**Background**

A felt and insulation works moves palletised rolls by hand-driven truck between stands, racks and a low transfer bay. It wants a driverless pallet stacker that fetches a pallet, lifts it into the rack and charges itself. A small maker of warehouse trucks will build about 40 a year. This is a middle-priced product: cost matters, but less than safe, unattended work.

**Goals**

- Carry 1500 kg, centred 600 mm ahead of the fork face, up to a fork height of 1.7 m, and 750 kg up to 4.8 m.
- Reach 1.7 m without the truck growing taller, because the transfer bay has a low ceiling.
- Raise 750 kg from the lowest position to 4.8 m within 50 s.
- Travel at 1.2 m/s or more with the load low. Stop within 2.5 m when a person is detected.
- Recharge a flat battery within 3 h at the site's floor contacts (24 V, 100 A).

**Constraints**

- Pallets: 1016 x 1016 mm, stringer type, 120 mm high. They stand on stands and rack beams at least 300 mm above the floor, with 250 mm free beneath.
- No wider than the pallet; at most 1.75 m long with a pallet aboard.
- Doorways are 3.3 m high.
- Own mass at most 1.5 t, for the goods lift.
- 24 V system, rated draw at most 6.9 kW.
- Indoor, level concrete floor with fibre dust. It must start laden against a 2 mm step at a floor joint.
- People share the aisles: ISO 3691-4 applies. Forks hang on an ISO 2328 carriage.
- The maker is a plate-fabrication and machining shop. At this volume it pays for no dies or moulds, and its lathe takes pieces up to 1.05 m long.

# The design

## What the load asks for

The hardest case is 1500 kg low down: 14.7 kN, 600 mm ahead of the fork face. At 4.8 m the load is halved, but lean and tipping matter more. I allow 1350 kg for the truck, so it weighs 2850 kg laden.

## Where the wheels go

| Layout | At the brief's limits | Result |
|---|---|---|
| Counterbalanced | Load 0.85 m ahead of the front axle, truck's centre 0.6 m behind it: 1500 x 0.85 / 0.6 = 2.1 t merely to balance | too heavy |
| Legs outside the pallet | 1016 + 2 x 118 = 1252 mm, before any clearance | too wide |
| Legs under the pallet | 973 mm over the legs, 212 mm high | chosen |

The stands leave 250 mm free beneath, so the legs fit. The price is that this pallet can't be picked off the floor. With it aboard, lowering ends at a fork height of 350 mm. Only carriers up to 700 mm wide go down between the legs.

The body is a shallow box round the mast. Batteries and power pack stand in two towers beside it, each about 150 mm wide inside. Behind the mast, a 145 mm battery would use up most of the spare length.

## 4.8 m of lift through a 3.3 m door

A two-stage mast loses about 0.84 m to rail overlap and 0.55 m to the carriage. A lift of 4.72 m then needs rails of 3.05 m, and with the camera pole on top the truck stands about 3.4 m high. Three stages stand 2.65 m, or 2.92 m over the pole.

The low bay calls for full free lift: the carriage climbs the inner stage before any stage moves. Two rams of 920 mm stroke lift it 2:1 by chain, so the forks reach 1.92 m first. Two main rams of 1740 mm then raise the middle stage, and chains draw the inner stage out at twice that rate.

The load's moment about the main chains is 14.7 kN x 0.91 m = 13.3 kN m, or 6.7 per rail. The inner and middle rails are bought I profiles 101.6 mm deep (57 400 mm³): 116 MPa. The outer channels (40 800 mm³) see 163 MPa, against a yield of at least 345.

The fork plate is 407 mm high, as ISO 2328 asks for 1500 kg. One of 331 mm, meant for less than 1000 kg, would be 76 mm short and need forks with hooks of their own. The height costs 25 kg in plate, forks and backrest. The truck's pieces then come to about 1224 kg, which leaves 126 of the 1350 for chains, oil, hoses and wiring. At full height the 25 kg add 64 N m to the 6.7 kN m of a 750 kg load, so less than 1 mm of lean. They raise the empty truck's centre by about 65 mm in 2 m, which takes 0.2° at most off its tipping angle.

## Making the right rams move first

One pump feeds all four rams, with no sequence valve. The free-lift pair has sealed pistons and works on the whole 44.5 mm bore, 3104 mm² together. The main pair works on its 38.1 mm plungers, 2280 mm². With estimated stage masses, 1500 kg needs 108 bar in the free-lift pair and 163 bar in the main pair, so the order holds. The relief valve opens at 200 bar.

With 750 kg high up, each main ram pushes 11 kN. Treated as bare plunger over the 2.42 m from its steady to its head, it would buckle at 37 kN.

## A drive that fits a shallow tail

The steered wheel sits at the rear centre. An upright motor on the steering axis would have only 140 mm between shelf and bulkhead. I lay a flat frameless motor above the wheel instead and gear it down through spur gears, 14.24:1.

- **Traction:** 8 N m x 14.24 x 0.95 = 108 N m, or 1.5 kN at the tread; the peak is 3.1 kN. Rolling at 2 % takes 0.56 kN.
- **Floor step:** each row of load wheels carries up to 8.5 kN, depending on where the truck's own weight lies. A 2 mm step then asks 8.5 x 14/48 = 2.5 kN, and rolling comes on top.
- **Steering:** scrubbing the standing wheel takes up to 10.2 kN x 0.6 x 25 mm = 153 N m. The gear motor gives 142 rated and 285 peak, so it is overloaded briefly.
- **Bearings:** two self-aligning roller bearings carry the wheel. The outer one sits in a carrier that comes off for a wheel change.

Four load wheels run in two bogies. Two castors under the towers float on springs, about 1.5 kN each on a level floor. Rigid castors could lift the drive wheel in a hollow.

## Stopping without lifting the legs

I estimate that braking at 0.10 g lifts the legs of the empty truck at full height. A 12 N m brake would give 0.18 g, or 0.19 with the gears' own friction. The brake therefore has two steps, 4 and 8 N m. The first gives 4 x 14.24 / 0.07 = 814 N, or 0.60 m/s² empty; gear friction and rolling at 2 % bring that to 0.83, or 0.085 g. The second joins at once only when the truck is laden and low. Oil pressure tells the safety controller the load. Above free lift it holds travel to 0.3 m/s.

## Energy, hoses and cables

Two lithium modules give 250 Ah, which 100 A refills in 2.5 h; lead would not take that rate to the end. All drives at once would draw 75 + 22 + 190 = 287 A, or 6.89 kW, and the electronics' 12.5 A would take that 0.3 kW past the limit. The vehicle computer therefore keeps the pump off while the truck drives. The most is then 190 + 22 + 12.5 = 224.5 A, or 5.4 kW; the price is that it can't lift on the move.

The motor's three cores rise through the hollow steering axis into free loops. The mast hose rolls at 75 mm radius, against its limit of 51. The mast's cables roll at ten diameters or more. Oil lines run on the mast's side of a bulkhead or below it, and a sloping roof keeps falling dirt off the electrics.

## Materials and processes for 40 a year

| Pieces | Material | Process and what it asks |
|---|---|---|
| Chassis, ties, lugs, carriage | mostly S355 | laser, plasma or saw, then welded; flat profiles, many used on both sides |
| Covers, trims | mostly DC01 | laser and brake; straight bends |
| Fork plate | S355, 38.1 mm | plasma; ISO 2328 lips milled from the plate itself |
| Gear case, cheek, carrier | aluminium 6061-T6 | milled from plate; bearing seats bored |
| Spur gears | 16MnCr5 | hobbed, case-hardened, most bores ground |
| Turntable | 42CrMo4 | hobbed, teeth induction-hardened |
| Plungers | hardened shaft steel | sawn bar; both lengths exceed the lathe, so the seal lead-in is ground |
| Ram barrels | S355 honed tube | sawn and welded to turned ends |
| Scanner hoods, light bezels, pinion guard | PA12 | powder-printed; no mould |

Inner and middle rails, forks, chains, wheels, motors, power pack, batteries and sensors are bought.

## Putting it together and getting back in

1. Weld and coat chassis, stages and carriage.
2. Build the drive unit on the bench and raise it under the shelf.
3. Fit bogies and scanners.
4. Proof-test the rams and strap the main pair into open saddles.
5. Feed the stages into each other from below and lower the mast between the towers. Shims take up 1.9 mm a side.
6. Fit carriage, chains, hoses and forks, then the castors, which hide the lower mast bolts.
7. Fit electrics, batteries and covers.

Batteries slide out sideways behind screwed doors.

## Check against the brief

| Target | Verdict |
|---|---|
| 1500 kg to 1.7 m, no growth | height met: 1.92 m; static strength met: rails 163 of 345 MPa, forks 173 MPa in the shank and rated 1000 kg each at 600 mm; fatigue at the mast's tie welds isn't shown and has to be worked out before release |
| 750 kg to 4.8 m | reach met, 5.40 m; lean to be tested |
| 4.8 m within 50 s | met: 17.4 + 26.2 = 44 s |
| 1.2 m/s | met: 1.44 m/s at 2800 rpm |
| Stop within 2.5 m | to be tested: 1.7 m of braking empty, 1.2 m laden and low, both by the brake's torque alone, plus reaction |
| Recharge within 3 h | 2.5 h at the full 100 A; to be tested with the electronics on: at their full 12.5 A it takes 2.9 h before charging losses |
| Pallets at 300 mm, 250 free beneath | met: legs 215 mm over screw heads |
| Width 1016 mm | met: 1005 mm over the side stop buttons |
| Length 1.75 m | met: 1.56 m |
| Doorway 3.3 m | met: 2.92 m |
| Mass 1.5 t | 1.35 t estimated; to be weighed |
| 24 V, 6.9 kW | met: 224.5 A, or 5.4 kW, at most, as the pump stays off while the truck drives |
| Start against a 2 mm step | to be tested: about 3.0 of 3.1 kN, and a grip of 0.38 with some 8 kN on the drive wheel; if it stalls or slips, the motor's peak torque or the wheel's load must rise |
| ISO 2328 carriage | met: lips, notches and the 407 mm height that 1500 kg calls for |
| ISO 3691-4 | to be tested, once the performance levels of the safety functions are worked out |
| Fibre dust | open: fans and vents have no filters in the model yet; they need mats, and the cooling through them a sum |
| Middle price | not costed |

The weak spots follow from the slim mast and narrow stance. With 750 kg at full height I expect the carriage to lean about 77 mm forward. Raised fully and empty, the truck should tip at about 5°, so it lifts high on level floors only. Nothing else on the truck would notice a slope, so a tilt sensor on the controller plate reports to a two-channel input of the safety controller: off level it blocks the main lift, and stops travel with the mast up, but still lets the mast down. Its limit has to come from a tilt test, less 4.8° for the stop itself at 0.83 m/s²; if the 5° holds, that leaves only 0.2°. So either the first brake step must become gentler, or the truck must not travel empty with the mast up; which of them is still to be settled.

design.py (build123d, millimetres) builds the pieces and their assembly, and ends with product, the parts list, where each made piece names the folder of its shop programs. Its other words: bodies: what moves as one, the first standing still; joins: how the copies of a body hold; joints: a tree, each at 0 in the pose drawn; stops: copies that meet at the end of a range; couples: gears, screws, belts and cables; rolls: how it runs on the floor; springs: their two ends; cables: drawn only; order: each copy with the way it comes from, and how far; show: about six seconds of the product at work; along: threaded on before the wire is fixed; carries: the load of its use; yearly: how many are made in a year; spec: the ratings, loads, sizes and flows of such a product; drives: what moves each axis; tools: tool points with their payload. Part 1 of 6:

FILE: design.py
"""Driverless high-lift pallet stacker. x runs across, y toward the fork tips, z up; the rear face is y = 0."""
import math
from functools import cache
from itertools import pairwise

from build123d import *


X, Y, Z = Vector(1, 0, 0), Vector(0, 1, 0), Vector(0, 0, 1)
SIDES = (-1, 1)
FOOTED = (Align.CENTER, Align.CENTER, Align.MIN)

# Stock sheet and plate, and threads
T2, T3, T35, T5, T6, T10, T12, T19, T25, T38 = 1.9, 3.04, 3.42, 4.76, 6.35, 9.53, 12.7, 19.05, 25.4, 38.1
PITCH = {3: 0.5, 4: 0.7, 5: 0.8, 6: 1, 8: 1.25, 10: 1.5, 12: 1.75, 14: 1.5, 16: 2}
CLEAR = {3: 3.4, 4: 4.5, 5: 5.5, 6: 6.6, 8: 9, 10: 11, 12: 13.5, 16: 17.5}
PRESS, RUN = 0.04, 0.04  # on the shaft: interference of a press fit, play of a running fit
SNUG, BOND = 0.02, 0.05  # an N7 bearing seat lies so far under size; the gap for retaining compound
SHRINK, RACE_FIT, CUP_FIT = 0.06, 0.01, 0.015  # interference of a gear that is pressed on warm; a needle cup's h6 pin and N6 seat lie so far under size

# Chassis
GROUND, DECK_Z, BAND_Z, TOP_Z, EAVE_Z = 22, 212, 135, 1768, 1722
UNDER_DECK = DECK_Z - T12
RAIL_X, SIDE_X, TOWER_Y, FRONT_Y = 295, 466, 385, 423
WALL_X = RAIL_X + T2  # shims take up the gap between mast and walls
TOWER_X = WALL_X + T10
LEG_X, LEG_W, LEG_END, NOSE_Y, CAP_H, CAP_R = 421, 118, 1236, 1500, 69.85, 9
NOSE_Z = DECK_Z - CAP_H
LEG_IN, LEG_OUT = LEG_X - LEG_W / 2, LEG_X + LEG_W / 2
CAP_Y, BAY_Y, APRON_Y, APRON_X, REAR_BAND_H, HEEL_R = 1350, 118, 62, 114, 63.5, CAP_R + T6
CORNER_Y, DOOR_Y = 47, 72
CORNER_SLOPE = math.atan2(CORNER_Y, SIDE_X - TOWER_X)
POST_X, POST_W, POST_YS = SIDE_X - T35, T38, (75, TOWER_Y - T10 - T38 / 2)
TRAY_Y, TRAY_ZS = 96, (356, 1085)  # battery and power pack shelves
SHELF_Z, SHELF_Y = 420, 20  # drive shelf
BULKHEAD_Y, BULKHEAD_ZS, STEADY_Z = 124, (560, 1700), 1690
STRAP_Z, STRAP_T, STRAP_BEND, STRAP_SCREW, STRAP_END = 1615, 3.175, 5, 44, 54  # a strap keeps each main ram in its steady
ROOF_W, ROOF_SLOPE = 94, 40  # sheds what falls from the mast, clear of the electrics
WAY_Y, WAY_D, WAY_ZS = 46, 60, (500, 1030, 1470)  # cable ways through the tower walls
HOSE_WAY, HOSE_WAY_D = (150, 1576), 36
MAST_BOLT_ZS, LOCK_WASHER_T = (250, 310, 1620, 1680), 2  # class 10.9
LUG_YS, BATTERY_LUG_Z, PACK_LUG_Z = (125, 175), 995, 1520
LEG_WAY_D, LEG_WAY_Y, LEG_WAY_Z, LEG_CLIP_YS = 36, 345, 160, (700, 1050)  # for the nose scanner's lead
LAMP_AT, LAMP_THREAD = (405, 1650), 20  # warning lamps toward the forks
SCAN_Z, SCAN_H, SCAN_X, SCAN_END = 115, 40, 431, 325  # all scanners sweep at this height, and each rear one looks along its flank through a groove in the leg
SCAN_Y, SCAN_ZS = BAY_Y + T10, (SCAN_Z - SCAN_H / 2, SCAN_Z + SCAN_H / 2)
SCAN_SLOPE = math.atan2(LEG_OUT - SCAN_X, SCAN_END - SCAN_Y)

# Covers
UPPER_Y, UPPER_X, UPPER_Z, WING, WING_ANGLE = -18, 312, 955, 45, 36
LOWER_Y, LOWER_X, LOWER_ZS, CHANNEL_X, CHANNEL_Y = -12, 318, (360, 950), 73, 16
SKIRT_Y, SKIRT_Z, GAP_X, BAR_Z, TONGUE_X, TONGUE_Z = -15, 356, 81, 97, 45, 44
UPPER_SCREW_ZS, LOWER_SCREW_ZS, SKIRT_SCREW_ZS = (1020, 1350, 1680), (400, 910), (165, 325)
TOP_SCREWS = [(WALL_X + T10 / 2, 150), (360, TOWER_Y - T10 / 2)]
DOOR_SCREW_ZS, KICK_SCREW_ZS = (400, 1120, 1680), (245, 325)
DISPLAY, DISPLAY_Z = (120, 94), 1333
DISPLAY_SCREWS = [(x, DISPLAY_Z + z) for x in (-68, 68) for z in (-36, 36)]
VENT = [(88, 1190), (185, 1190), (260, 1260), (260, 1408), (115, 1408), (88, 1378)]
VENT_D, VENT_PITCH = 9, 13
SKIRT_VENT = [(120, 160), (200, 160), (282, 195), (282, 338), (150, 338), (120, 310)]
FAN, FAN_X, FAN_Z, FAN_SCREW = 120, 178, 1325, 52.5
BUTTON_HOLE, STOP_ALONG, STOP_Z, DOOR_STOP = 22.3, 128, 885, (322, 1030)
SOCKETS, START_AT, HALT_AT, RESET_AT, MODE_AT = [(-32, 885), (32, 885)], (-17, 835), (17, 835), (0, 787), (0, 737)
CONTROLS = [*SOCKETS, START_AT, HALT_AT, RESET_AT, MODE_AT]
HOOD_ALONG, HOOD_SCREW_ZS = 135, (245, 295)
SCANNER_Y, SCANNER_SCREWS, SCANNER_PLUG_Y = 60, [(-26, 20), (26, 20)], 86
NOSE_SCANNER_Y, NOSE_SCANNER_SCREWS = 1440, [(-26, 0), (26, 0)]  # in the right nose; it sweeps the whole path ahead of legs and forks
GUARD_ZS, GUARD_SLOPE, GUARD_SCREWS = (14, 80), 12, [(-35, 35), (35, 35)]
LIGHT_X, LIGHT_Z, LIGHT_Y, LIGHT_SCREW = 202, 66, 44, 60
REAR_TRIM_SCREWS, FRONT_TRIM_SCREW, NOSE_SCREWS = [(150, 70), (255, 36)], (1212, 122), [(1222, 40), (1222, 62)]
NOSE_BLOCK_Y, NOSE_BLOCK_SCREWS = 1400, [(1415, 52), (1450, 52)]

# Running gear
BOGIE_Y, TANDEM, LOAD_WHEEL_D, LOAD_WHEEL_W, BOGIE_GAP = 1190, 124, 100, 50, 52
BOGIE_Z = LOAD_WHEEL_D / 2  # level with the axles, so that an edge doesn't dig the leading wheel in
PIN_D, CLIP_GROOVE = 20, (19, 1.3)  # DIN 471 groove
CASTOR_X, CASTOR_Y, CASTOR_TRAIL, CASTOR_POT, CASTOR_DROOP, CASTOR_BUMP = 387.5, 251, 25, 60, 6, 8
CASTOR_BOLTS = [(i * 40, j * 52) for i in SIDES for j in SIDES]
CHARGE_Y, CHARGE_POLES, CHARGE_SCREWS = 175, (39, 103), [(150, 70), (200, 70)]  # the poles lie side by side, inside the left wall and off every wheel's track

# Drive unit; its origin is the steering axis on the floor
STEER_Y, DRUM_D, DRUM_W = 105, 200, 86
WHEEL_D, WHEEL_W, WHEEL_X, DISH_D, DISH_DEPTH = 140, 100, 9, 90, 20  # the wheel is dished over the boss of the gear case
FINE, COARSE, PINION_T, IDLER_T, LAY_T, WHEEL_T, STEER_T, TURNTABLE_T, BACKLASH = 1.25, 2, 17, 35, 98, 42, 21, 83, 0.12  # modules and teeth
AXLE_Z = WHEEL_D / 2
LAY_Z = AXLE_Z + COARSE * (WHEEL_T + PINION_T) / 2
IDLER_Z = LAY_Z + FINE * (LAY_T + IDLER_T) / 2
MOTOR_Z = IDLER_Z + FINE * (IDLER_T + PINION_T) / 2
CASE_X, CASE_WALL, CASE_T, NECK_T, NECK_Z, CHEEK_T, CARRIER_T = -DRUM_W / 2, 14, 46, 27, 310, 22, 24
BOSS_D, BOSS_H, BOSS_SCREWS = 80, 14.5, [(y, AXLE_Z + z) for y in (-23, 23) for z in (-23, 23)]
SLOW_X, SLOW_W, FAST_X, FAST_W = -75.5, 18, -88.5, 12  # left faces and widths of the two gear planes
TABLE_Z, RING_T, RING_D, RING_BORE, RING_SCREW_COUNT = 356, 22, 165, 80, 10
UNDER_SHELF = SHELF_Z - T25
SHELF_SEAT, SPACER_T, SPACER_SPIGOT = (116, 1), 3, 5  # diameter and depth of the faced seat under the shelf
RING_Z0 = UNDER_SHELF + SHELF_SEAT[1] - SPACER_T - RING_T
TABLE_T, TABLE_LIP, TABLE_RELIEF, SHELF_HOLE = RING_Z0 - TABLE_Z, 2.5, 1.5, 83
SHELF_SCREWS, RING_SCREWS = [[tuple(Vector(r, 0).rotate(Axis.Z, (k + 0.5) * 360 / RING_SCREW_COUNT))[:2] for k in range(RING_SCREW_COUNT)] for r in (48.5, 74)]
TABLE_SCREW_Y, NECK_SCREW_X, CHEEK_SCREW_X = 19, -53, 51
TABLE_SCREWS = [(x, s * TABLE_SCREW_Y) for x in (NECK_SCREW_X, CHEEK_SCREW_X) for s in SIDES]
TABLE_DOWELS, HOUSING_DOWEL, SHIELD_DOWEL, CHEEK_DOWELS = [(NECK_SCREW_X, 0), (CHEEK_SCREW_X, 34)], (80, 0), (-95, 0), [(75, 25), (-68, -25)]  # they keep the wheel's two bearings in line
COVER_SCREWS = [(s * y, z) for y, z in ((54, 58), (56, 182)) for s in SIDES]
MOTOR_SCREWS = [(48 * math.cos(math.radians(a)), 48 * math.sin(math.radians(a))) for a in (-90, -30, 30, 90)]  # (up, across) from the motor's axis
CHEEK_SCREWS = [(up, across) for up in (-55, 55) for across in (-45, 45)]
CARRIER_X, CARRIER_ROW, DOWEL, SMALL_DOWEL, DOWEL_DEPTH = CHEEK_T - CASE_X, 164, 6, 5, 11
CARRIER_SCREWS, CARRIER_DOWELS = [(y, CARRIER_ROW) for y in (-40, 0, 40)], [(s * 20, CARRIER_ROW) for s in SIDES]
BRAKE_SCREWS = [(45 * math.cos(k * math.tau / 3), 45 * math.sin(k * math.tau / 3)) for k in range(3)]  # the upper one lies in the middle, where it swings clear of the lowered mast
SHIELD_SCREWS = [(95 * math.cos((k + 0.5) * math.pi / 3), 95 * math.sin((k + 0.5) * math.pi / 3)) for k in range(6)]
STATOR_D, ROTOR_D, STACK_Z, STACK, LEAD_Z, SHIELD_Z, BRAKE_T, TAIL_Z = 180, 100, 32, 30, 27, 78, 49.8, 139  # along the motor from the gear case
BRAKE_D, CORE_D, LEAD_HOLE, LEAD_PITCH, SPEED_READER_UP = 103, 10, 12, 14, -27
PHASE_ORDER = (-1, 0, 1)
STEER_ANGLE, STEER_W, STEER_HUB, STEER_BORE, STEER_PILOT = -5 * 360 / TURNTABLE_T, 14, 34, 20, 43
STEER_REACH = COARSE * (TURNTABLE_T + STEER_T) / 2
STEER_AT = (STEER_REACH * math.cos(math.radians(STEER_ANGLE)), STEER_Y + STEER_REACH * math.sin(math.radians(STEER_ANGLE)))
STEER_SCREWS = [(x, y) for x in (-32, 32) for y in (-32, 32)]
PINION_GUARD, PINION_GUARD_Z, PINION_GUARD_T = Pos(0, STEER_Y) * Rot(0, 0, STEER_ANGLE), 346, 3
PINION_GUARD_SCREWS = [(STEER_REACH, s * 35) for s in SIDES]
STEER_LOCK, ARM_ANGLE, ARM_W, ARM_SCREWS, POST_R, POST_Z = 95, 122, 16, [(44, 0), (63, 0)], 98, 344  # an arm under the turntable meets a post at each lock
ARM, POST_SWING = Rot(0, 0, ARM_ANGLE), STEER_LOCK + math.degrees(math.asin((ARM_W + T19) / 2 / POST_R))
ANGLE_RING_Z, ANGLE_READER_Y, READER_SCREW = 428, -52, 14
WHEEL_KEY, GEAR_KEY, ROTOR_KEY, BRAKE_KEY = (8, 7, 50), (6, 6, 16), (8, 7, 25), (6, 6, 18)  # DIN 6885: width, height, length

# Mast
RAIL_Y, RAIL_DEPTH, FLANGE_W, CHANNEL_W = 225, 101.6, 50.8, 31.75
WEB_T, WEB_W, ROOT_R = 9.525, RAIL_DEPTH - 2 * T12, 3
MAST_Y, RAIL_FRONT = RAIL_Y + RAIL_DEPTH / 2, RAIL_Y + RAIL_DEPTH
INNER_X, MIDDLE_X = 179, 233
WEB_GAP = MIDDLE_X - INNER_X - WEB_T
OUTER_ZS, MIDDLE_ZS, INNER_ZS = (GROUND + T25, 2650), (1650, 4230), (3320, 5710)
RAISED, MAIN_STROKE, FREE_STROKE = 1580, 1740, 920
STAGE_STOP_X, STAGE_STOP_GAP = 170, 3  # the lowered inner stage lands on two posts once its chains have stretched so far
ROLLER_D, ROLLER_W, ROLLER_BORE, SHIM, SIDE_PLAY, SPIGOT_D = 75.5, 22, 35, 1, 0.15, 20  # the shims set the side play
OUTER_ROLLER_Z, MIDDLE_ROLLER_ZS, INNER_ROLLER_Z, CARRIAGE_ROLLER_ZS = 2570, (1700, 4090), 3370, (5200, 5660)
TIE_X, TIE_Y, TIE_GAP_Y, MID_TIE_Z, MIDDLE_TIE_Z, MIDDLE_TIE_YS = 312, 85, 106, 1865, 4165, (186, 208)
INNER_TIE_W, INNER_TIE_ZS, TOP_TIE_W = 76.2, (3440, 4174, 4944), 50.8
LUG_W, TENON_W, TENON_SHORT, TENON_PLAY = 64, 40, 5, 1.5  # each barrel lug bears in a window of its tie, and ends short of the back to leave room for a fillet
TYPE_PLATE, TYPE_PLATE_Y, RIB_XS, RIB_H = (40, 34), 292, (-215, -70), 17
LIDAR_AT, LIDAR_SCREWS, AERIAL_AT = (282, 114), [(-16, -16), (16, 16)], (262, 110)
LIDAR_WAY, LIDAR_CLIP_Z = (285, 212), 1752
POLE_X, POLE_Y, POLE_W, POLE_TOP, HEAD_ZS, POLE_SCREW_XS = -180, 232, 25.4, 6005, (5940, 6080), (-156, -126)
HEAD_SCREWS, POLE_WAY, POLE_WAY_Z = [(-60, 6042), (60, 6042)], (-140, 234), 30
CAP_SCREWS, CAP_BOLT = [(-x, RAIL_Y - T12 / 2) for x in POLE_SCREW_XS], (INNER_X, RAIL_FRONT - T12 / 2)  # of the carriage stops
POLE_FOOT_Z = INNER_ZS[1] + T10

# Rams, pulleys and chains
RAM_X, RAM_Y, FREE_X, FREE_Y = 216, 167, 98, 292
TUBE_D, TUBE_WALL, PLUNGER_D, SLEEVE_D = 53.975, 4.76, 38.1, 63.5
BASE_H, RAM_FLOOR, PORT_Z, PISTON_H, PISTON_SEAT, GLAND_H, GLAND_HEAD, SLEEVE_H = 58, 62, 34, 86, 80, 54, 14, 50
WELD_ROOT, WELD_LAND = 2, 0.6  # a 45 degree groove in the base, backed by its spigot, for a weld through the barrel's whole wall
PORT_SPOT_D, PORT_SPOT, RELIEF_BAR = 24, 3, 200
RING_Z, CUP_Z, WIPER_Z = 13, 24, 48  # seals in the gland
VENT_Z, VENT_SPOT_D, VENT_SPOT, VENT_WASHER_T = 7, 14, 1.25, 1  # the sleeve's port for a bleed screw or a breather, above the barrel's end
LEAD_IN, GROUND_LEAD_IN, LEAD_IN_ANGLE = 4, 1.8, 15  # where a seal is pushed over an edge; ground and shorter on the plungers, which are too long for the lathe
DEAD = RAM_FLOOR + PISTON_H + GLAND_H
MAIN_H, FREE_H = MAIN_STROKE + DEAD, FREE_STROKE + DEAD
HEAD_Z, CROSSHEAD_Z, PULLEY_RISE = 3949, 5454, 72  # undersides of the pulley heads; the pin above their top
MAIN_PISTON_Z, FREE_PISTON_Z = SHELF_Z + RAM_FLOOR + RAISED, INNER_ZS[0] + RAM_FLOOR + FREE_STROKE
MAIN_PULLEY_Z, FREE_PULLEY_Z = HEAD_Z + T19 + PULLEY_RISE, CROSSHEAD_Z + T19 + PULLEY_RISE
CHAIN_R, CHAIN_D, CHAIN_W, PULLEY_W, CHEEK_GAP = 50, 15, 21.5, 30, 31
KEEPER_D, KEEPER_RISE = 8, 64.5  # a pin over each pulley keeps a slack chain on it
OUTER_LUG_Z, INNER_LUG_Z, BARREL_LUG_Z, CARRIAGE_LUG_Z = MID_TIE_Z + T38, 3505, INNER_TIE_ZS[1] + (INNER_TIE_W + T25) / 2, 5255  # their top faces
FREE_STRAP_W, FREE_STRAP_REACH = T19, FREE_Y - RAIL_Y  # a strap on the anchor tie keeps each free-lift barrel in its lug, clear of the passing carriage
FREE_STRAP_Z = INNER_TIE_ZS[1] + INNER_TIE_W - FREE_STRAP_W / 2
ANCHOR_H, ANCHOR_SHANK, ANCHOR_STUD, NUT_H = 90, 55, 58, 14.8  # the two anchors of a chain take up 80, which is 3 % of a main chain
# The pump and free-lift hoses are DN10 and the main rams' DN6, all SAE 100R18 for 210 bar, with least bend radii of 51 and 32
HOSE_D, RAM_HOSE_D, PIPE_D, MAST_CABLE_D, POLE_LEAD_D = 17, 12, 12, 6, 4  # the cables are made for rolling at 10 diameters
SHEAVE_X, SHEAVE_Z, SHEAVE_R, SHEAVE_W, CABLE_GROOVE, GROOVE_PLAY = 112, 4100, 42, 30, 22.5, 0.4
HOSE_SHEAVE_AT, HOSE_SHEAVE_R, HOSE_SHEAVE_SKEW = (56, 159, 4075), 75, 25  # set askew to pass between the ties of the outer and inner stages
HOSE_GROOVES = ((10.9, HOSE_D), (24.8, MAST_CABLE_D))
CROSS_SHEAVE_X, CROSS_SHEAVE_Y, CROSS_SHEAVE_Z, CROSS_SHEAVE_R = -T12 / 2, FREE_Y + 5, 5635, 60
APRON_MID, CLAMP_X, HOSE_CLAMP_X, CLAMP_Z, INNER_CLAMP_Z, CLAMP_H, CLAMP_SCREW = TIE_GAP_Y - 9, 126, -8, -40, 3457, 27, 22  # clamps on the lower tie apron and the inner stage
CLAMP_SINK = (11, 3.5)  # counterbores keep the clamps' screw heads clear of the lower draw-wire encoder
CLAMP_YS = (APRON_MID + T12 / 2, RAIL_Y - T12)
SHEAVE_Y = sum(CLAMP_YS) / 2
LEAD_SEAT, HOSE_SEAT, CABLE_SEAT = (SHEAVE_X + CABLE_GROOVE - CLAMP_X, SHEAVE_Y - SHEAVE_R - CLAMP_YS[0]), (-6, 15), (10, 15)  # in a clamp: across, and above its foot
CLIP_REACH, CLIP_RISE, CLIP_T, CARRIAGE_CLIP_Z, TIE_CLIP_DROP = 11, 4.2, 2.4, 5398, 28  # cable clips
CLIP_XS = (POLE_WAY[0] + CLIP_REACH, CROSS_SHEAVE_X - CABLE_GROOVE + CLIP_REACH)
HOSE_CLIP_REACH, HOSE_CLIP_RISE, HOSE_XS, HOSE_CLIP_ZS = 17, 9.7, (32, 270), (900, 1350)  # the hoses run on the mast's side of the bulkhead
HOSE_CLIP_SCREWS = [(x - HOSE_CLIP_REACH, z) for x in HOSE_XS for z in HOSE_CLIP_ZS]

# Carriage
PLATE_Y, PLATE_X, BARS, BAR_Z0, SLOT, SLOT_Z = 395, 355, 407, 5119, (660, 135), 5265
LIP_TOP, LIP_H, LIP_SLOPE, LIP_ROOT_R, NOTCH_W, NOTCH_H, NOTCH_PITCH = 16, 13, 20, 2.286, 16, 8, 60  # lips, notches and height to ISO 2328 class 2; its A forks reach 76 below the plate
FORK_Y = PLATE_Y + T38
FORK_X, FORK_W, FORK_T, FORK_Z, FORK_TIP, HOOK_Z, HOOK_DEPTH = 298, 100, 40, 5083, 1530, 5548, 32
NOTCH_XS = [s * (FORK_X - k * NOTCH_PITCH) for s in SIDES for k in range(3)]
LATCH_THREAD, LATCH_GRIP, LATCH_D, TIP_T = 20, 16, 15, 20
ROLLER_PLATE_X = 146
BACKREST_Y, BACKREST_SCREW_ZS = 465, (5320, 5385)
CAMERA_SCREWS, SENSOR_AT = [(x, z) for x in (-45, 45) for z in (5180, 5350)], (0, 5064)  # the sensor looks at the pallet's middle stringer
# The legs don't straddle this pallet: it is taken from and set on stands and rack beams 270 or more above the floor, and with it aboard lowering ends
# at a fork height of 350, which leaves 22 over the legs when the blades sag by 10. The rest of the stroke serves carriers up to 700 wide, which go down between the legs.
PALLET, PALLET_Y, BOARD, STRINGER, ROLL_D, ROLL_L, ROLL_X, ROLL_Y = 1016, 520, 17, 86, 460, 770, 275, 660

# Electrics on the controller plate: width, height, depth, x, z
PANEL_Y, PANEL_X, PANEL_ZS = BULKHEAD_Y - T6, 280, (670, 1600)
PANEL_SCREWS = [(x, z) for x in (-270, 270) for z in (690, 1180, 1585)]
UNITS = {
    "traction": (150, 180, 58, -190, 790), "steering": (150, 110, 58, -190, 950), "charger": (150, 110, 58, -190, 1115), "converter": (150, 90, 58, -190, 1245),
    "computer": (150, 150, 40, -190, 1450), "pump": (150, 180, 58, 190, 850), "horn": (100, 70, 40, 190, 1110), "safety": (150, 150, 40, 190, 1290),
    "drive fuses": (120, 60, 58, 0, 945), "contactor": (120, 90, 58, 0, 1030), "fuse": (120, 40, 58, 0, 1110), "branch": (120, 60, 58, 0, 1175), "router": (120, 100, 40, 0, 1500),
    "precharge": (120, 90, 40, 0, 1265), "buffer": (120, 110, 58, 0, 1385), "tilt": (70, 50, 30, 190, 1180)}
UNIT_FOOT, UNIT_EAR, STUD_H, PORT_H, PORT_PITCH = 4, 15, 14, 10, 22
PHASE_X, PHASE_PITCH, CLEAT_RISE, CLEAT_SCREW = 14, 26, 74, 48
CLEAT_AT = (UNITS["traction"][3] + PHASE_X, 600)  # it grips the traction motor's cores on the bulkhead, under their terminals
STUDS = {  # power terminals, from the unit's middle
    "traction": {"plus": (44, 65), "minus": (-44, 65), "link": (-44, -65), **{k: (PHASE_X + k * PHASE_PITCH, -65) for k in PHASE_ORDER}}, "steering": {"plus": (44, 13), "minus": (-44, 13), "motor": (20, -38)},
    "charger": {"plus": (44, 20), "minus": (-10, 20), "floor plus": (-20, -35), "floor minus": (-44, -10)}, "converter": {"plus": (44, -28), "minus": (-10, -28)},
    "pump": {"plus": (-44, 35), "minus": (44, 35), "link": (44, -65), "motor 1": (-20, 72), "motor 2": (10, 72)},
    "drive fuses": {"in": (30, 18), "steering": (-30, 18), "traction": (-30, -18), "pump": (30, -18)}, "contactor": {"in": (30, 28), "out": (30, -28)},
    "fuse": {"in": (-30, 0), "out": (30, 0)}, "branch": {"in": (30, -18), "charger": (-30, -18), "logic": (-30, 18), "key": (30, 18)}, "precharge": {"in": (0, -28), "out": (30, -28)}}
PORTS = {  # keyed M12 sockets: the height of the top row, and the rows, each from the middle of the truck outward
    "traction": (0, "bus, safety", "key"), "steering": (-12, "computer, bus, safety, key"), "converter": (22, "computer, router, buffer, board"), "pump": (-20, "bus, safety", "key"),
    "computer": (44, "supply, steering, display, socket 1, socket 2", "camera, router", "safety, pump, board"), "horn": (0, "board"), "contactor": (11, "coil", "mirror"),
    "router": (33, "supply, computer", "mast", "lidar", "aerial"), "precharge": (25, "traction, steering", "pump, safety"), "buffer": (33, "supply", "safety"),
    "safety": (55, "supply, traction, steering, height, pressure", "scanner 1, stop 1, stop 3, mirror, brake", "speed, angle, start, precharge, tilt", "computer, board, pump, halt, reset", "scanner 2, scanner 3, stop 2, stop 4, mode"), "tilt": (0, "safety")}
DUCT, DUCT_X, DUCT_ZS, DUCT_WALL, DUCT_SCREW_ZS = (40, 50), 87, (700, 1580), 2, (720, 1140, 1560)
BOARD_SIZE, BOARD_T, BOARD_AT, BOARD_RISE = (150, 100), 1.6, (190, 1490), 10
BOARD_SCREWS = [(x, y) for x in (-70, 70) for y in (-45, 45)]
OUTPUTS, OUTPUT_PITCH, PLUG_ROW = ("brake", "valve", "coil", "fans", "left", "right", "horn"), 18, 38
BOARD_PLUGS = {"safe": (-50, -PLUG_ROW), "supply": (2, -PLUG_ROW), "control": (38, -PLUG_ROW), **{name: (OUTPUT_PITCH * (k - 3), PLUG_ROW) for k, name in enumerate(OUTPUTS)}}
MANIFOLD, MANIFOLD_Z, MANIFOLD_PITCH = (100, 60, 40), 650, 32
MANIFOLD_SCREWS = [(s * MANIFOLD_PITCH / 2, MANIFOLD_Z) for s in SIDES]
SMALL_UNIT, MAST_WIRE_AT, FREE_WIRE_X, JUNCTION_X = (60, 74, 50), (-90, 1650), -38, 38
BULKHEAD_WAYS = {"pole": -140, "height": -40, "mast": 62, "aerial": 255, "lidar": 277}  # grommets, level with the lower draw-wire encoder
WIRE_OUT, SMALL_UNIT_SCREW, JUNCTION_Z = (15, 30, 41), 31, INNER_TIE_ZS[0] + INNER_TIE_W / 2
BATTERY, TANK_H, BLOCK_H, PUMP_AT = (145, 236, 620), 350, 65, (80, 172)
BATTERY_PLUG_H, ENABLE_AT = 12, (50, 50)


# Features, used inside BuildPart
def aim(at, way=Z, across=None):
    """The place whose z axis points along way."""
    way = Vector(way).normalized()
    return Plane(at, x_dir=across or (X if abs(way.X) < 1e-6 else Z), z_dir=way).location


def outline(corners, radius=0, plane=Plane.XY):
    """A polygon with rounded corners; a corner's third number is its own radius."""
    with BuildSketch() as sketch:
        Polygon(*[c[:2] for c in corners], align=None)
        for c in corners:
            if r := c[2] if len(c) > 2 else radius:
                fillet(sketch.vertices().sort_by_distance((*c[:2], 0))[0], r)
    return plane * sketch.sketch


def box(u0, u1, v0, v1):
    return [(u0, v0), (u1, v0), (u1, v1), (u0, v1)]


def mirrored(half):
    """The whole of an outline whose right half is given."""
    return [*half, *[(-c[0], *c[1:]) for c in reversed(half)]]


def slab(plane, corners, thick, radius=0, mode=Mode.ADD):
    """A plate that lies centred on the plane."""
    extrude(outline(corners, radius, plane), amount=thick / 2, both=True, mode=mode)


def block(x0, x1, y0, y1, z0, z1, mode=Mode.ADD):
    with Locations((x0, y0, z0)):
        Box(x1 - x0, y1 - y0, z1 - z0, align=Align.MIN, mode=mode)


def peg(d, starts, way, length, mode=Mode.ADD):
    with Locations(*[aim(at, way) for at in starts]):
        Cylinder(d / 2, length, align=FOOTED, mode=mode)


def drill(d, starts, way, depth):
    peg(d, starts, way, depth, Mode.SUBTRACT)


def pierce(plane, d, points, reach=60):
    """Holes through a plate."""
    drill(d, [plane.from_local_coords((*p, -reach)) for p in points], plane.z_dir, 2 * reach)


def blind(d, starts, way, depth):
    """A drilled hole that ends in the drill's point."""
    drill(d, starts, way, depth)
    with Locations(*[aim(Vector(at) + way * depth, way) for at in starts]):
        Cone(d / 2, 0, 0.3 * d, align=FOOTED, mode=Mode.SUBTRACT)


def tap(d, starts, way, depth):
    """A blind thread, drilled three pitches deeper."""
    blind(round(d - PITCH[d], 1), starts, way, depth + 3 * PITCH[d])
    drill(d, starts, way, depth)


def dowel_hole(d, starts, way):
    blind(d, starts, way, DOWEL_DEPTH)


def countersink(d, starts, way, depth):
    """A hole for an ISO 10642 screw."""
    drill(CLEAR[d], starts, way, depth)
    with Locations(*[aim(at, way) for at in starts]):
        Cone(1.12 * d, 0, 1.12 * d, align=FOOTED, mode=Mode.SUBTRACT)


def section(*corners):
    """The half section (radius, z) of a turned piece from corners (diameter, z); a third number chamfers that corner."""
    points, out = [Vector(c[0] / 2, c[1]) for c in corners], []
    for k, c in enumerate(corners):
        near = [points[k - 1], points[(k + 1) % len(points)]]
        out += [points[k] + (p - points[k]).normalized() * c[2] for p in near] if len(c) > 2 else [points[k]]
    return [(round(p.X, 4), round(p.Y, 4)) for p in out]


def ring(bore, d, z0, z1, edge=0.5):
    """The half section of a plain ring."""
    return section((bore, z0, edge), (d, z0, edge), (d, z1, edge), (bore, z1, edge))


def spin(half_section, mode=Mode.ADD):
    revolve(outline(half_section, plane=Plane.XZ), Axis.Z, mode=mode)


def folded(path, thick, radius):
    """The section of a bent sheet: path is one face, and the metal lies to its left."""
    face = [Vector(*p) for p in path]
    ways = [(b - a).normalized() for a, b in zip(face, face[1:])]
    ways = list(zip([ways[0], *ways], [*ways, ways[-1]]))
    back = [p + Z.cross(a + b) * (thick / (1 + a.dot(b))) for p, (a, b) in zip(face, ways)]
    turns = [a.cross(b).Z for a, b in ways]
    radii = [[0 if abs(t) < 1e-9 else radius + thick * (t * side > 0) for t in turns] for side in (1, -1)]
    return outline([*[(p.X, p.Y, r) for p, r in zip(face, radii[0])], *[(p.X, p.Y, r) for p, r in zip(back, radii[1])][::-1]])


def flange(a, b, up, thick, radius, angle, length, flare=(0, 0)):
    """A flange folded away from up, along the edge a to b of a sheet's outer face; flare widens its tip at each end."""
    a, b = Vector(a), Vector(b)
    along, width = (b - a).normalized(), (b - a).length
    root, hinge = Plane(a, x_dir=along, z_dir=along.cross(up)), Axis(a - up * (radius + thick), along)
    revolve(outline(box(0, width, -thick, 0), plane=root), hinge, angle)
    leaf = outline([(0, 0), (-flare[0], -length), (width + flare[1], -length), (width, 0)], plane=Plane(a, x_dir=along, z_dir=up))
    extrude(leaf.rotate(hinge, angle), amount=thick, dir=(-up).rotate(Axis((0, 0, 0), along), angle))


def perforation(field, d, pitch):
    """Centres of staggered holes that fill a convex field."""
    xs, zs = zip(*field)
    edges = [(Vector(*a), (Vector(*b) - Vector(*a)).normalized()) for a, b in zip(field, [*field[1:], field[0]])]
    row = pitch * math.sqrt(3) / 2
    grid = [(min(xs) + d / 2 + pitch * (i + j % 2 / 2), max(zs) - d / 2 - row * j) for j in range(int((max(zs) - min(zs)) / row) + 1) for i in range(int((max(xs) - min(xs)) / pitch) + 1)]
    return [p for p in grid if all(way.cross(Vector(*p) - a).Z > d / 2 - 1 for a, way in edges)]


def teeth(module, count, z0, z1):
    """A spur gear's body: 20 degree involute teeth, the first centred on x."""
    pitch = module * count / 2
    base, tip, root = pitch * math.cos(math.radians(20)), pitch + module, pitch - 1.25 * module
    involute = lambda r: math.tan(a := math.acos(min(base / r, 1))) - a
    half = lambda r: (math.pi * module / 2 - BACKLASH) / (2 * pitch) + involute(pitch) - involute(r)
    radii = [max(base, root), pitch, tip]
    edges = []
    for k in range(count):
        at = lambda r, side, k=k: Vector(r, 0).rotate(Axis.Z, math.degrees(k * math.tau / count + side * half(r)))
        edges += [Edge.make_three_point_arc(*[at(r, side) for r in radii]) for side in SIDES]
        edges += [Edge.make_line(at(tip, -1), at(tip, 1)), Edge.make_line(at(root, 1), at(root, -1, k + 1))]
        edges += [Edge.make_line(at(root, side), at(base, side)) for side in SIDES if base > root]
    extrude(Pos(0, 0, z0) * Face(Wire(edges)), amount=z1 - z0, dir=Z)


def keyway(bore, key, z0, z1):
    """The hub's groove for a DIN 6885 key, on the x side."""
    block(0, keyway_top(bore, key), -key[0] / 2, key[0] / 2, z0, z1, Mode.SUBTRACT)


def keyway_top(bore, key):
    return key_floor(bore, key) + key[1] + 0.3


def key_floor(d, key):
    return d / 2 - (key[1] + 1) / 2


def key_body(key, place, height, mode=Mode.ADD):
    """A round-ended key, or its seat in a shaft, lying along z."""
    with BuildSketch(Plane(place, x_dir=Z, z_dir=X)) as sketch:
        SlotOverall(key[2], key[0])
    extrude(sketch.sketch, amount=height, mode=mode)


def hexagon(flats, z0, z1, mode=Mode.ADD):
    with BuildSketch(Plane.XY.offset(z0)) as sketch:
        RegularPolygon(flats / 2, 6, major_radius=False)
    extrude(sketch.sketch, amount=z1 - z0, mode=mode)


def on_corner(side, along, z, out=0):
    """A point on a corner panel's outer face, and the way out of it."""
    c, s = math.cos(CORNER_SLOPE), math.sin(CORNER_SLOPE)
    way = Vector(side * s, -c, 0)
    return Vector(side * (TOWER_X + along * c), along * s, z) + way * out, way


def upright(at, along):
    """The place of a flat piece on an upright face."""
    return aim(at, along.cross(Z), along)


def in_groove(side, along, out):
    """The place of a flat piece that lies along the wall of a scan groove."""
    way, normal = Vector(side * math.sin(SCAN_SLOPE), math.cos(SCAN_SLOPE), 0), Vector(side * math.cos(SCAN_SLOPE), -math.sin(SCAN_SLOPE), 0)
    return upright(Vector(side * SCAN_X, SCAN_Y, SCAN_Z) + way * along + normal * out, way)


def unit_holes(name):
    """The screws of a unit on the controller plate, from its middle."""
    w, h = UNITS[name][:2]
    return [(s * (w - UNIT_EAR) / 2, z) for s in SIDES for z in ((-h / 2 + 12, h / 2 - 12) if h > 120 else (0,))]


def unit_ports(name):
    """The sockets of a unit, from its middle, each with its column."""
    (top, *rows), (w, _, _, x, _) = PORTS.get(name, (0,)), UNITS[name]
    first, way = (w - 2 * UNIT_EAR - PORT_PITCH) // PORT_PITCH / 2, math.copysign(1, x)
    return {port: (way * PORT_PITCH * (column - first), top - PORT_PITCH * row, column) for row, ports in enumerate(rows) for column, port in enumerate(ports.split(", "))}


UNIT_SCREWS = [(UNITS[name][3] + x, UNITS[name][4] + z) for name in UNITS for x, z in unit_holes(name)]
FAN_SCREWS = [(s * (FAN_X + k * FAN_SCREW), FAN_Z + k * FAN_SCREW) for s in SIDES for k in SIDES]
STRAP_SCREWS = [(s * RAM_X + k * STRAP_SCREW, STRAP_Z) for s in SIDES for k in SIDES]
FREE_STRAP_XS = [s * FREE_X + k * STRAP_SCREW for s in SIDES for k in SIDES]
CLEAT_SCREWS = [(CLEAT_AT[0] + s * CLEAT_SCREW, CLEAT_AT[1]) for s in SIDES]


# Chassis weldment. Each plate lies centred on its sketch plane, so that it serves on both sides.
def make_tower_wall():
    upper, lower, top = UPPER_Y + T2, LOWER_Y + T2, TOP_Z - T2
    with BuildPart() as part:
        slab(Plane.YZ, [(APRON_Y + T6, GROUND), (TOWER_Y, GROUND), (TOWER_Y, top), (34, top), (upper, EAVE_Z - 8), (upper, UPPER_Z), (lower, UPPER_Z - 4),
                        (lower, SKIRT_Z), (SKIRT_Y, SKIRT_Z), (SKIRT_Y, BAND_Z), (APRON_Y + T6, BAND_Z)], T10)
        pierce(Plane.YZ, WAY_D, [(WAY_Y, z) for z in WAY_ZS])
        pierce(Plane.YZ, HOSE_WAY_D, [HOSE_WAY])
        pierce(Plane.YZ, CLEAR[12], [(MAST_Y, z) for z in MAST_BOLT_ZS])
        pierce(Plane.YZ, CLEAR[6], CHARGE_SCREWS)
        pierce(Plane.YZ, 4, [(LIDAR_WAY[1] - CLIP_REACH, LIDAR_CLIP_Z)])
        pierce(Plane.YZ, 8, [(y, z) for y in LUG_YS for z in (BATTERY_LUG_Z, PACK_LUG_Z)])
        tap(5, [(0, upper, z) for z in UPPER_SCREW_ZS] + [(0, lower, z) for z in LOWER_SCREW_ZS] + [(0, SKIRT_Y, z) for z in SKIRT_SCREW_ZS], Y, 10)
        tap(5, [(0, TOP_SCREWS[0][1], top)], -Z, 10)
    return part.part


def make_tower_front():
    with BuildPart() as part:
        slab(Plane.XZ, [(TOWER_X, DECK_Z), (POST_X, DECK_Z), (POST_X, EAVE_Z), (420, TOP_Z - T2), (TOWER_X, TOP_Z - T2)], T10)
        pierce(Plane.XZ, LAMP_THREAD, [LAMP_AT])
        tap(5, [(TOP_SCREWS[1][0], 0, TOP_Z - T2)], -Z, 10)
    return part.part


def make_leg_deck():
    with BuildPart() as part:
        slab(Plane.XY, [(TOWER_X, 0), (LEG_OUT, 0, HEEL_R), (LEG_OUT, NOSE_Y - T6, CAP_R + 1), (LEG_IN, NOSE_Y - T6, CAP_R + 1), (LEG_IN, TOWER_Y), (TOWER_X, TOWER_Y)], T12)
        pierce(Plane.XY, 22, [(LEG_X, SCANNER_PLUG_Y)])
        pierce(Plane.XY, LEG_WAY_D, [(LEG_X, LEG_WAY_Y)])
        pierce(Plane.XY, CLEAR[5], [(LEG_X + x, SCANNER_Y + y) for x, y in SCANNER_SCREWS] + [(LEG_X + x, NOSE_SCANNER_Y + y) for x, y in NOSE_SCANNER_SCREWS])
        pierce(Plane.XY, 4, [(LEG_X - CLIP_REACH, y) for y in LEG_CLIP_YS])
        pierce(Plane.XY, CASTOR_POT + 2, [(CASTOR_X, CASTOR_Y)])
        pierce(Plane.XY, 10, [(CASTOR_X + x, CASTOR_Y + y) for x, y in CASTOR_BOLTS])
    return part.part


def make_leg_outer_plate():
    with BuildPart() as part:
        slab(Plane.YZ, [(BAY_Y, GROUND), (LEG_END, GROUND), (LEG_END, NOSE_Z), (CAP_Y + 60, NOSE_Z), (CAP_Y + 60, UNDER_DECK), (BAY_Y, UNDER_DECK)], T10)
        slab(Plane.YZ, box(0, SCAN_END + 8, SCAN_ZS[0] - 0.3, SCAN_ZS[1] + 0.3), T10, 8, Mode.SUBTRACT)
        pierce(Plane.YZ, PIN_D + 0.2, [(BOGIE_Y, BOGIE_Z)])
        pierce(Plane.YZ, CLEAR[6], NOSE_SCREWS)
        pierce(Plane.YZ, 5, [*REAR_TRIM_SCREWS, FRONT_TRIM_SCREW])
    return part.part


def make_leg_inner_plate():
    with BuildPart() as part:
        slab(Plane.YZ, [(TOWER_Y, GROUND), (LEG_END, GROUND), (LEG_END, NOSE_Z), (CAP_Y + 60, NOSE_Z), (CAP_Y + 60, UNDER_DECK), (TOWER_Y, UNDER_DECK)], T10)
        pierce(Plane.YZ, PIN_D + 0.2, [(BOGIE_Y, BOGIE_Z)])
        pierce(Plane.YZ, CLEAR[6], NOSE_SCREWS)
    return part.part


def make_leg_bulkhead():
    with BuildPart() as part:
        slab(Plane.XZ, box(TOWER_X, LEG_OUT - T10, GROUND, UNDER_DECK), T10)
        pierce(Plane.XZ, LEG_WAY_D, [(LEG_X, LEG_WAY_Z)])
    return part.part


def make_heel_plate():
    with BuildPart() as part:
        slab(Plane.XZ, box(TOWER_X, LEG_OUT - T10, GROUND, UNDER_DECK), T10)
        slab(Plane.XZ, box(SCAN_X, LEG_OUT, *SCAN_ZS), T10, 4, Mode.SUBTRACT)
        pierce(Plane.XZ, CLEAR[8], [(LEG_X + x, z) for x, z in GUARD_SCREWS])
    return part.part


def make_scan_wall():
    """With its two ledges it closes the scan groove and carries the leg's shear across it"""
    with BuildPart() as part:
        slab(Plane.XY, box(0, (SCAN_END - SCAN_Y) / math.cos(SCAN_SLOPE) - 1, -SCAN_H / 2, SCAN_H / 2), T3)
    return part.part


def make_scan_ledge():
    x0, x1, tip = SCAN_X - T3 / math.cos(SCAN_SLOPE), LEG_OUT - T10, 5
    end = SCAN_Y + (x1 - tip - x0) / math.tan(SCAN_SLOPE)
    with BuildPart() as part:
        slab(Plane.XY, [(x0, SCAN_Y), (x1, SCAN_Y), (x1, end), (x1 - tip, end)], T5)
    return part.part


def make_rear_band():
    """It runs round the leg's heel, above the scanner."""
    with BuildPart() as part:
        extrude(folded([(TOWER_X, 0), (LEG_OUT, 0), (LEG_OUT, BAY_Y)], T6, CAP_R), amount=REAR_BAND_H / 2, dir=Z, both=True)
    return part.part


def make_leg_band():
    """The rubbing strip along the leg's flank."""
    with BuildPart() as part:
        slab(Plane.YZ, box(HEEL_R, CAP_Y, NOSE_Z, DECK_Z), T3)
    return part.part


def make_rear_apron():
    with BuildPart() as part:
        slab(Plane.XZ, [(APRON_X, GROUND), (WALL_X, GROUND), (WALL_X, UNDER_DECK), (APRON_X + 40, UNDER_DECK), (APRON_X, BAND_Z)], T6)
        pierce(Plane.XZ, 8.5, [(LIGHT_X, LIGHT_Z)])
        pierce(Plane.XZ, 4, [(LIGHT_X + s * LIGHT_SCREW, LIGHT_Z) for s in SIDES])
    return part.part


def make_nose_cap():
    x, y = LEG_W / 2 + T6, NOSE_Y - CAP_Y
    with BuildPart() as part:
        extrude(folded([(x, 0), (x, y), (-x, y), (-x, 0)], T6, CAP_R), amount=CAP_H, dir=Z)
    return part.part


def bar(w, d, length):
    """A sawn flat bar that stands on the origin."""
    with BuildPart() as part:
        Box(w, d, length, align=FOOTED)
    return part.part


def make_cross_member():
    return bar(T25, RAIL_DEPTH, 2 * WALL_X)


def make_stage_stop():
    return bar(T38, T38, INNER_ZS[0] - 2 * RAISED - T25 - STAGE_STOP_GAP - OUTER_ZS[0])


def make_pillar():
    return bar(T25, T38, EAVE_Z - DECK_Z)


def make_door_post():
    with BuildPart() as part:
        Box(T6, POST_W, EAVE_Z - DECK_Z, align=FOOTED)
        pierce(Plane.YZ, 6, [(0, z - DECK_Z) for z in DOOR_SCREW_ZS + KICK_SCREW_ZS])
    return part.part


def make_tower_shelf():
    with BuildPart() as part:
        slab(Plane.XY, box(TOWER_X, POST_X - T6, TRAY_Y, TOWER_Y - T10), T6)
    return part.part


def make_drive_shelf():
    with BuildPart() as part:
        slab(Plane.XY, mirrored([(WALL_X, SHELF_Y), (WALL_X, 205), (186, 205), (186, 142, 6), (144, 142, 6), (144, 178), (88, 178, 4), (88, 193)]), T25)
        pierce(Plane.XY, SHELF_HOLE, [(0, STEER_Y)])
        drill(SHELF_SEAT[0], [(0, STEER_Y, -T25 / 2)], Z, SHELF_SEAT[1])
        pierce(Plane.XY, STEER_PILOT + RUN, [STEER_AT])
        countersink(5, [(x, STEER_Y + y, T25 / 2) for x, y in SHELF_SCREWS], -Z, T25)
        pierce(Plane.XY, CLEAR[10], [(s * RAM_X, RAM_Y) for s in SIDES])
        tap(6, [(STEER_AT[0] + x, STEER_AT[1] + y, T25 / 2) for x, y in STEER_SCREWS], -Z, 14)
        tap(3, [(s * READER_SCREW, STEER_Y + ANGLE_READER_Y, T25 / 2) for s in SIDES], -Z, 8)
        tap(4, [(PINION_GUARD * Pos(*p, -T25 / 2)).position for p in PINION_GUARD_SCREWS], Z, 11)
    return part.part


def make_steering_post():
    with BuildPart() as part:
        peg(T19, [(0, 0, 0)], Z, UNDER_SHELF - POST_Z)
    return part.part


def make_bulkhead():
    with BuildPart() as part:
        slab(Plane.XZ, box(-WALL_X, WALL_X, *BULKHEAD_ZS), T6)
        pierce(Plane.XZ, 6, MANIFOLD_SCREWS + STRAP_SCREWS)
        pierce(Plane.XZ, 4, HOSE_CLIP_SCREWS)
        pierce(Plane.XZ, 12, [(x, MAST_WIRE_AT[1]) for x in BULKHEAD_WAYS.values()])
        pierce(Plane.XZ, 5, PANEL_SCREWS + CLEAT_SCREWS + [(MAST_WIRE_AT[0], MAST_WIRE_AT[1] + s * SMALL_UNIT_SCREW) for s in SIDES])
    return part.part


def make_bay_roof():
    with BuildPart() as part:
        block(-WALL_X, WALL_X, -ROOF_W, 0, 0, T3)
    return part.part


def make_mast_shim():
    """Chosen for thickness when the mast stands between the walls"""
    half = (MAST_BOLT_ZS[1] - MAST_BOLT_ZS[0]) / 2
    with BuildPart() as part:
        slab(Plane.YZ, box(-45, 70, -half - 25, half + 25), T2, 4)
        pierce(Plane.YZ, CLEAR[12], [(0, s * half) for s in SIDES])
    return part.part


STEADY_R, STRAP_REACH = TUBE_D / 2 + 0.3, RAM_Y - BULKHEAD_Y - T6


def make_ram_steady():
    """A saddle, open toward the forks: the ram goes in sideways, so that no weld bead has to pass it"""
    with BuildPart() as part:
        slab(Plane.XY, box(RAM_X - 16, WALL_X, BULKHEAD_Y + T6, RAM_Y), T10)
        pierce(Plane.XY, 2 * STEADY_R, [(RAM_X, RAM_Y)])
    return part.part


def strap(reach, width):
    """Its feet lie on y = 0"""
    with BuildPart() as part:
        for s in SIDES:
            leg = [(s * STEADY_R, reach), (s * STEADY_R, 0), (s * STRAP_END, 0)]
            extrude(folded(leg[::s], STRAP_T, STRAP_BEND), amount=width / 2, dir=Z, both=True)
        revolve(outline(box(STEADY_R, STEADY_R + STRAP_T, -width / 2, width / 2), plane=Plane.XZ.offset(-reach)), Axis((0, reach, 0), Z), 180)
        pierce(Plane.XZ, CLEAR[6], [(s * STRAP_SCREW, 0) for s in SIDES], 5)
    return part.part


def make_ram_strap():
    return strap(STRAP_REACH, T25)


def make_free_lift_strap():
    return strap(FREE_STRAP_REACH, FREE_STRAP_W)

@cache
def make_corner_panel_right():
    start = on_corner(1, 1.1, 0)[0]
    with BuildPart() as part:
        extrude(Pos(0, 0, DECK_Z) * folded([(start.X, start.Y), (SIDE_X, CORNER_Y), (SIDE_X, DOOR_Y - 5)], T35, T35), amount=EAVE_Z - DECK_Z, dir=Z)
        at, way = on_corner(1, STOP_ALONG, STOP_Z)
        drill(BUTTON_HOLE, [at], -way, T35)
        drill(CLEAR[4], [on_corner(1, HOOD_ALONG, z)[0] for z in HOOD_SCREW_ZS], -way, T35)
    return part.part


def other_hand(piece):
    with BuildPart() as part:
        add(piece)
        mirror(about=Plane.YZ, mode=Mode.REPLACE)
    return part.part


def make_corner_panel_left():
    return other_hand(make_corner_panel_right())


# Covers and trims
def make_upper_panel():
    face, top = Plane.XZ.offset(-UPPER_Y - T2 / 2), EAVE_Z + 2
    clear_of_screws = lambda p: all(math.dist(p, q) > VENT_D + 1 for q in FAN_SCREWS)
    with BuildPart() as part:
        slab(face, box(-UPPER_X, UPPER_X, UPPER_Z, top), T2)
        flange((UPPER_X, UPPER_Y, UPPER_Z), (UPPER_X, UPPER_Y, top), -Y, T2, 2.5, WING_ANGLE, WING, (-WING, 0))
        flange((-UPPER_X, UPPER_Y, top), (-UPPER_X, UPPER_Y, UPPER_Z), -Y, T2, 2.5, WING_ANGLE, WING, (0, -WING))
        slab(face, box(-DISPLAY[0] / 2, DISPLAY[0] / 2, DISPLAY_Z - DISPLAY[1] / 2, DISPLAY_Z + DISPLAY[1] / 2), T2, 4, Mode.SUBTRACT)
        pierce(face, VENT_D, [(s * x, z) for s in SIDES for x, z in perforation(VENT, VENT_D, VENT_PITCH) if clear_of_screws((x, z))], T2)
        pierce(face, CLEAR[5], [(s * (WALL_X + T10 / 2), z) for s in SIDES for z in UPPER_SCREW_ZS], T2)
        pierce(face, CLEAR[4], FAN_SCREWS, T2)
        pierce(face, CLEAR[3], DISPLAY_SCREWS, T2)
    return part.part


def make_lower_panel():
    z0, z1 = LOWER_ZS
    with BuildPart() as part:
        path = mirrored([(CHANNEL_X, CHANNEL_Y), (CHANNEL_X + 7, LOWER_Y), (LOWER_X, LOWER_Y)])
        extrude(Pos(0, 0, z0) * folded(path[3:] + path[:3], T2, 2.5), amount=z1 - z0, dir=Z)
        slab(Plane.XZ.offset(-CHANNEL_Y - T2 / 2), mirrored([(42, z0 - 18), (54, z0)]), T2)
        for s in SIDES:
            slab(Plane.XZ, [(s * LOWER_X, z0), (s * LOWER_X, z0 + 16), (s * (LOWER_X - 16), z0)], 40, mode=Mode.SUBTRACT)
        pierce(Plane.XZ, BUTTON_HOLE, CONTROLS)
        pierce(Plane.XZ, CLEAR[5], [(s * (WALL_X + T10 / 2), z) for s in SIDES for z in LOWER_SCREW_ZS])
    return part.part


def make_skirt():
    y, jamb = SKIRT_Y - T3, GAP_X + 2 * T3
    face = Plane.XZ.offset(-y - T3 / 2)
    with BuildPart() as part:
        slab(face, mirrored([(TONGUE_X, TONGUE_Z, 4), (TONGUE_X, BAR_Z, 4), (205, BAR_Z), (255, BAND_Z - 3), (LOWER_X, BAND_Z - 3), (LOWER_X, SKIRT_Z), (jamb, SKIRT_Z), (jamb, BAND_Z)]), T3)
        flange((jamb, y, SKIRT_Z), (jamb, y, BAND_Z + 6), -Y, T3, T3, 90, 18)
        flange((-jamb, y, BAND_Z + 6), (-jamb, y, SKIRT_Z), -Y, T3, T3, 90, 18)
        pierce(face, 7, [(s * x, z) for s in SIDES for x, z in perforation(SKIRT_VENT, 7, 15)], T3)
        pierce(face, CLEAR[5], [(s * (WALL_X + T10 / 2), z) for s in SIDES for z in SKIRT_SCREW_ZS], T3)
    return part.part


def make_top_cover():
    half, drop = [(311, 26), (424, 74), (424, FRONT_Y)], 58
    rim = [Vector(*p) for p in mirrored(half)[3:] + half]
    with BuildPart() as part:
        slab(Plane.XY.offset(-T2 / 2), mirrored([*half, (385, FRONT_Y, 3), (385, TOWER_Y + 4, 3), (WALL_X + 2, TOWER_Y + 4, 3), (WALL_X + 2, 195), (290, 185), (290, TIE_Y, 10)]), T2)
        ways = [(b - a).normalized() for a, b in zip(rim, rim[1:])]
        flares = [0, *[drop * math.cos(math.pi / 4) * math.tan(math.radians(a.get_angle(b)) / 2) + 1 for a, b in zip(ways, ways[1:])], 0]
        for k, way in enumerate(ways):
            flange(rim[k] + way * (k > 0), rim[k + 1] - way * (k < 4), Z, T2, 2.5, 45, drop, flares[k:k + 2])
        pierce(Plane.XY, CLEAR[5], [(s * x, y) for s in SIDES for x, y in TOP_SCREWS])
    return part.part


def make_door():
    with BuildPart() as part:
        slab(Plane.YZ, box(DOOR_Y - 4, TOWER_Y - 2, SKIRT_Z + 2, EAVE_Z), T2, 3)
        pierce(Plane.YZ, CLEAR[6], [(y, z) for y in POST_YS for z in DOOR_SCREW_ZS])
        pierce(Plane.YZ, BUTTON_HOLE, [DOOR_STOP])
    return part.part


def make_kick_plate():
    with BuildPart() as part:
        slab(Plane.YZ, box(DOOR_Y - 4, TOWER_Y - 2, DECK_Z + 2, SKIRT_Z - 1), T10, 3)
        pierce(Plane.YZ, CLEAR[6], [(y, z) for y in POST_YS for z in KICK_SCREW_ZS])
    return part.part


def make_stop_plate():
    with BuildPart() as part:
        slab(Plane.XY, [(-98, -40), (-45, -40), (26, -8), (26, 25), (-98, 25)], T2, 5)
        pierce(Plane.XY, BUTTON_HOLE, [(0, 0)])
    return part.part


def make_control_plate():
    with BuildPart() as part:
        slab(Plane.XZ, mirrored([(32, 713), (60, 758), (60, 910), (36, 930)]), T2, 10)
        pierce(Plane.XZ, BUTTON_HOLE, CONTROLS)
    return part.part


def make_rear_trim():
    with BuildPart() as part:
        slab(Plane.YZ, [(BAY_Y - 14, 16), (325, 16), (198, SCAN_ZS[0]), (BAY_Y - 14, SCAN_ZS[0])], T2, 1.5)
        pierce(Plane.YZ, CLEAR[5], REAR_TRIM_SCREWS)
    return part.part


def make_groove_trim():
    """The rear trim's peak, set back on the wall of the scan groove."""
    with BuildPart() as part:
        slab(Plane.XY, [(0, 1 - SCAN_H / 2), (105, 1 - SCAN_H / 2), (70, 11), (0, 11)], T2, 1.5)
    return part.part


def make_front_trim():
    with BuildPart() as part:
        slab(Plane.YZ, [(1130, GROUND + 2), (LEG_END + 2, GROUND + 2), (LEG_END + 2, NOSE_Z - 1), (1192, NOSE_Z - 1)], T2, 1.5)
        pierce(Plane.YZ, CLEAR[8], [(BOGIE_Y, BOGIE_Z)])
        pierce(Plane.YZ, CLEAR[6], NOSE_SCREWS)
        pierce(Plane.YZ, CLEAR[5], [FRONT_TRIM_SCREW])
    return part.part


def make_scanner_liner():
    with BuildPart() as part:
        slab(Plane.XZ, [(TOWER_X + 2, GROUND), (LEG_OUT - 1, GROUND), (LEG_OUT - 1, SCAN_ZS[0]), (SCAN_X, SCAN_ZS[0]), (SCAN_X, BAND_Z - 6), (TOWER_X + 2, BAND_Z - 6)], T2, 1.5)
        pierce(Plane.XZ, CLEAR[8], [(LEG_X + x, z) for x, z in GUARD_SCREWS])
    return part.part
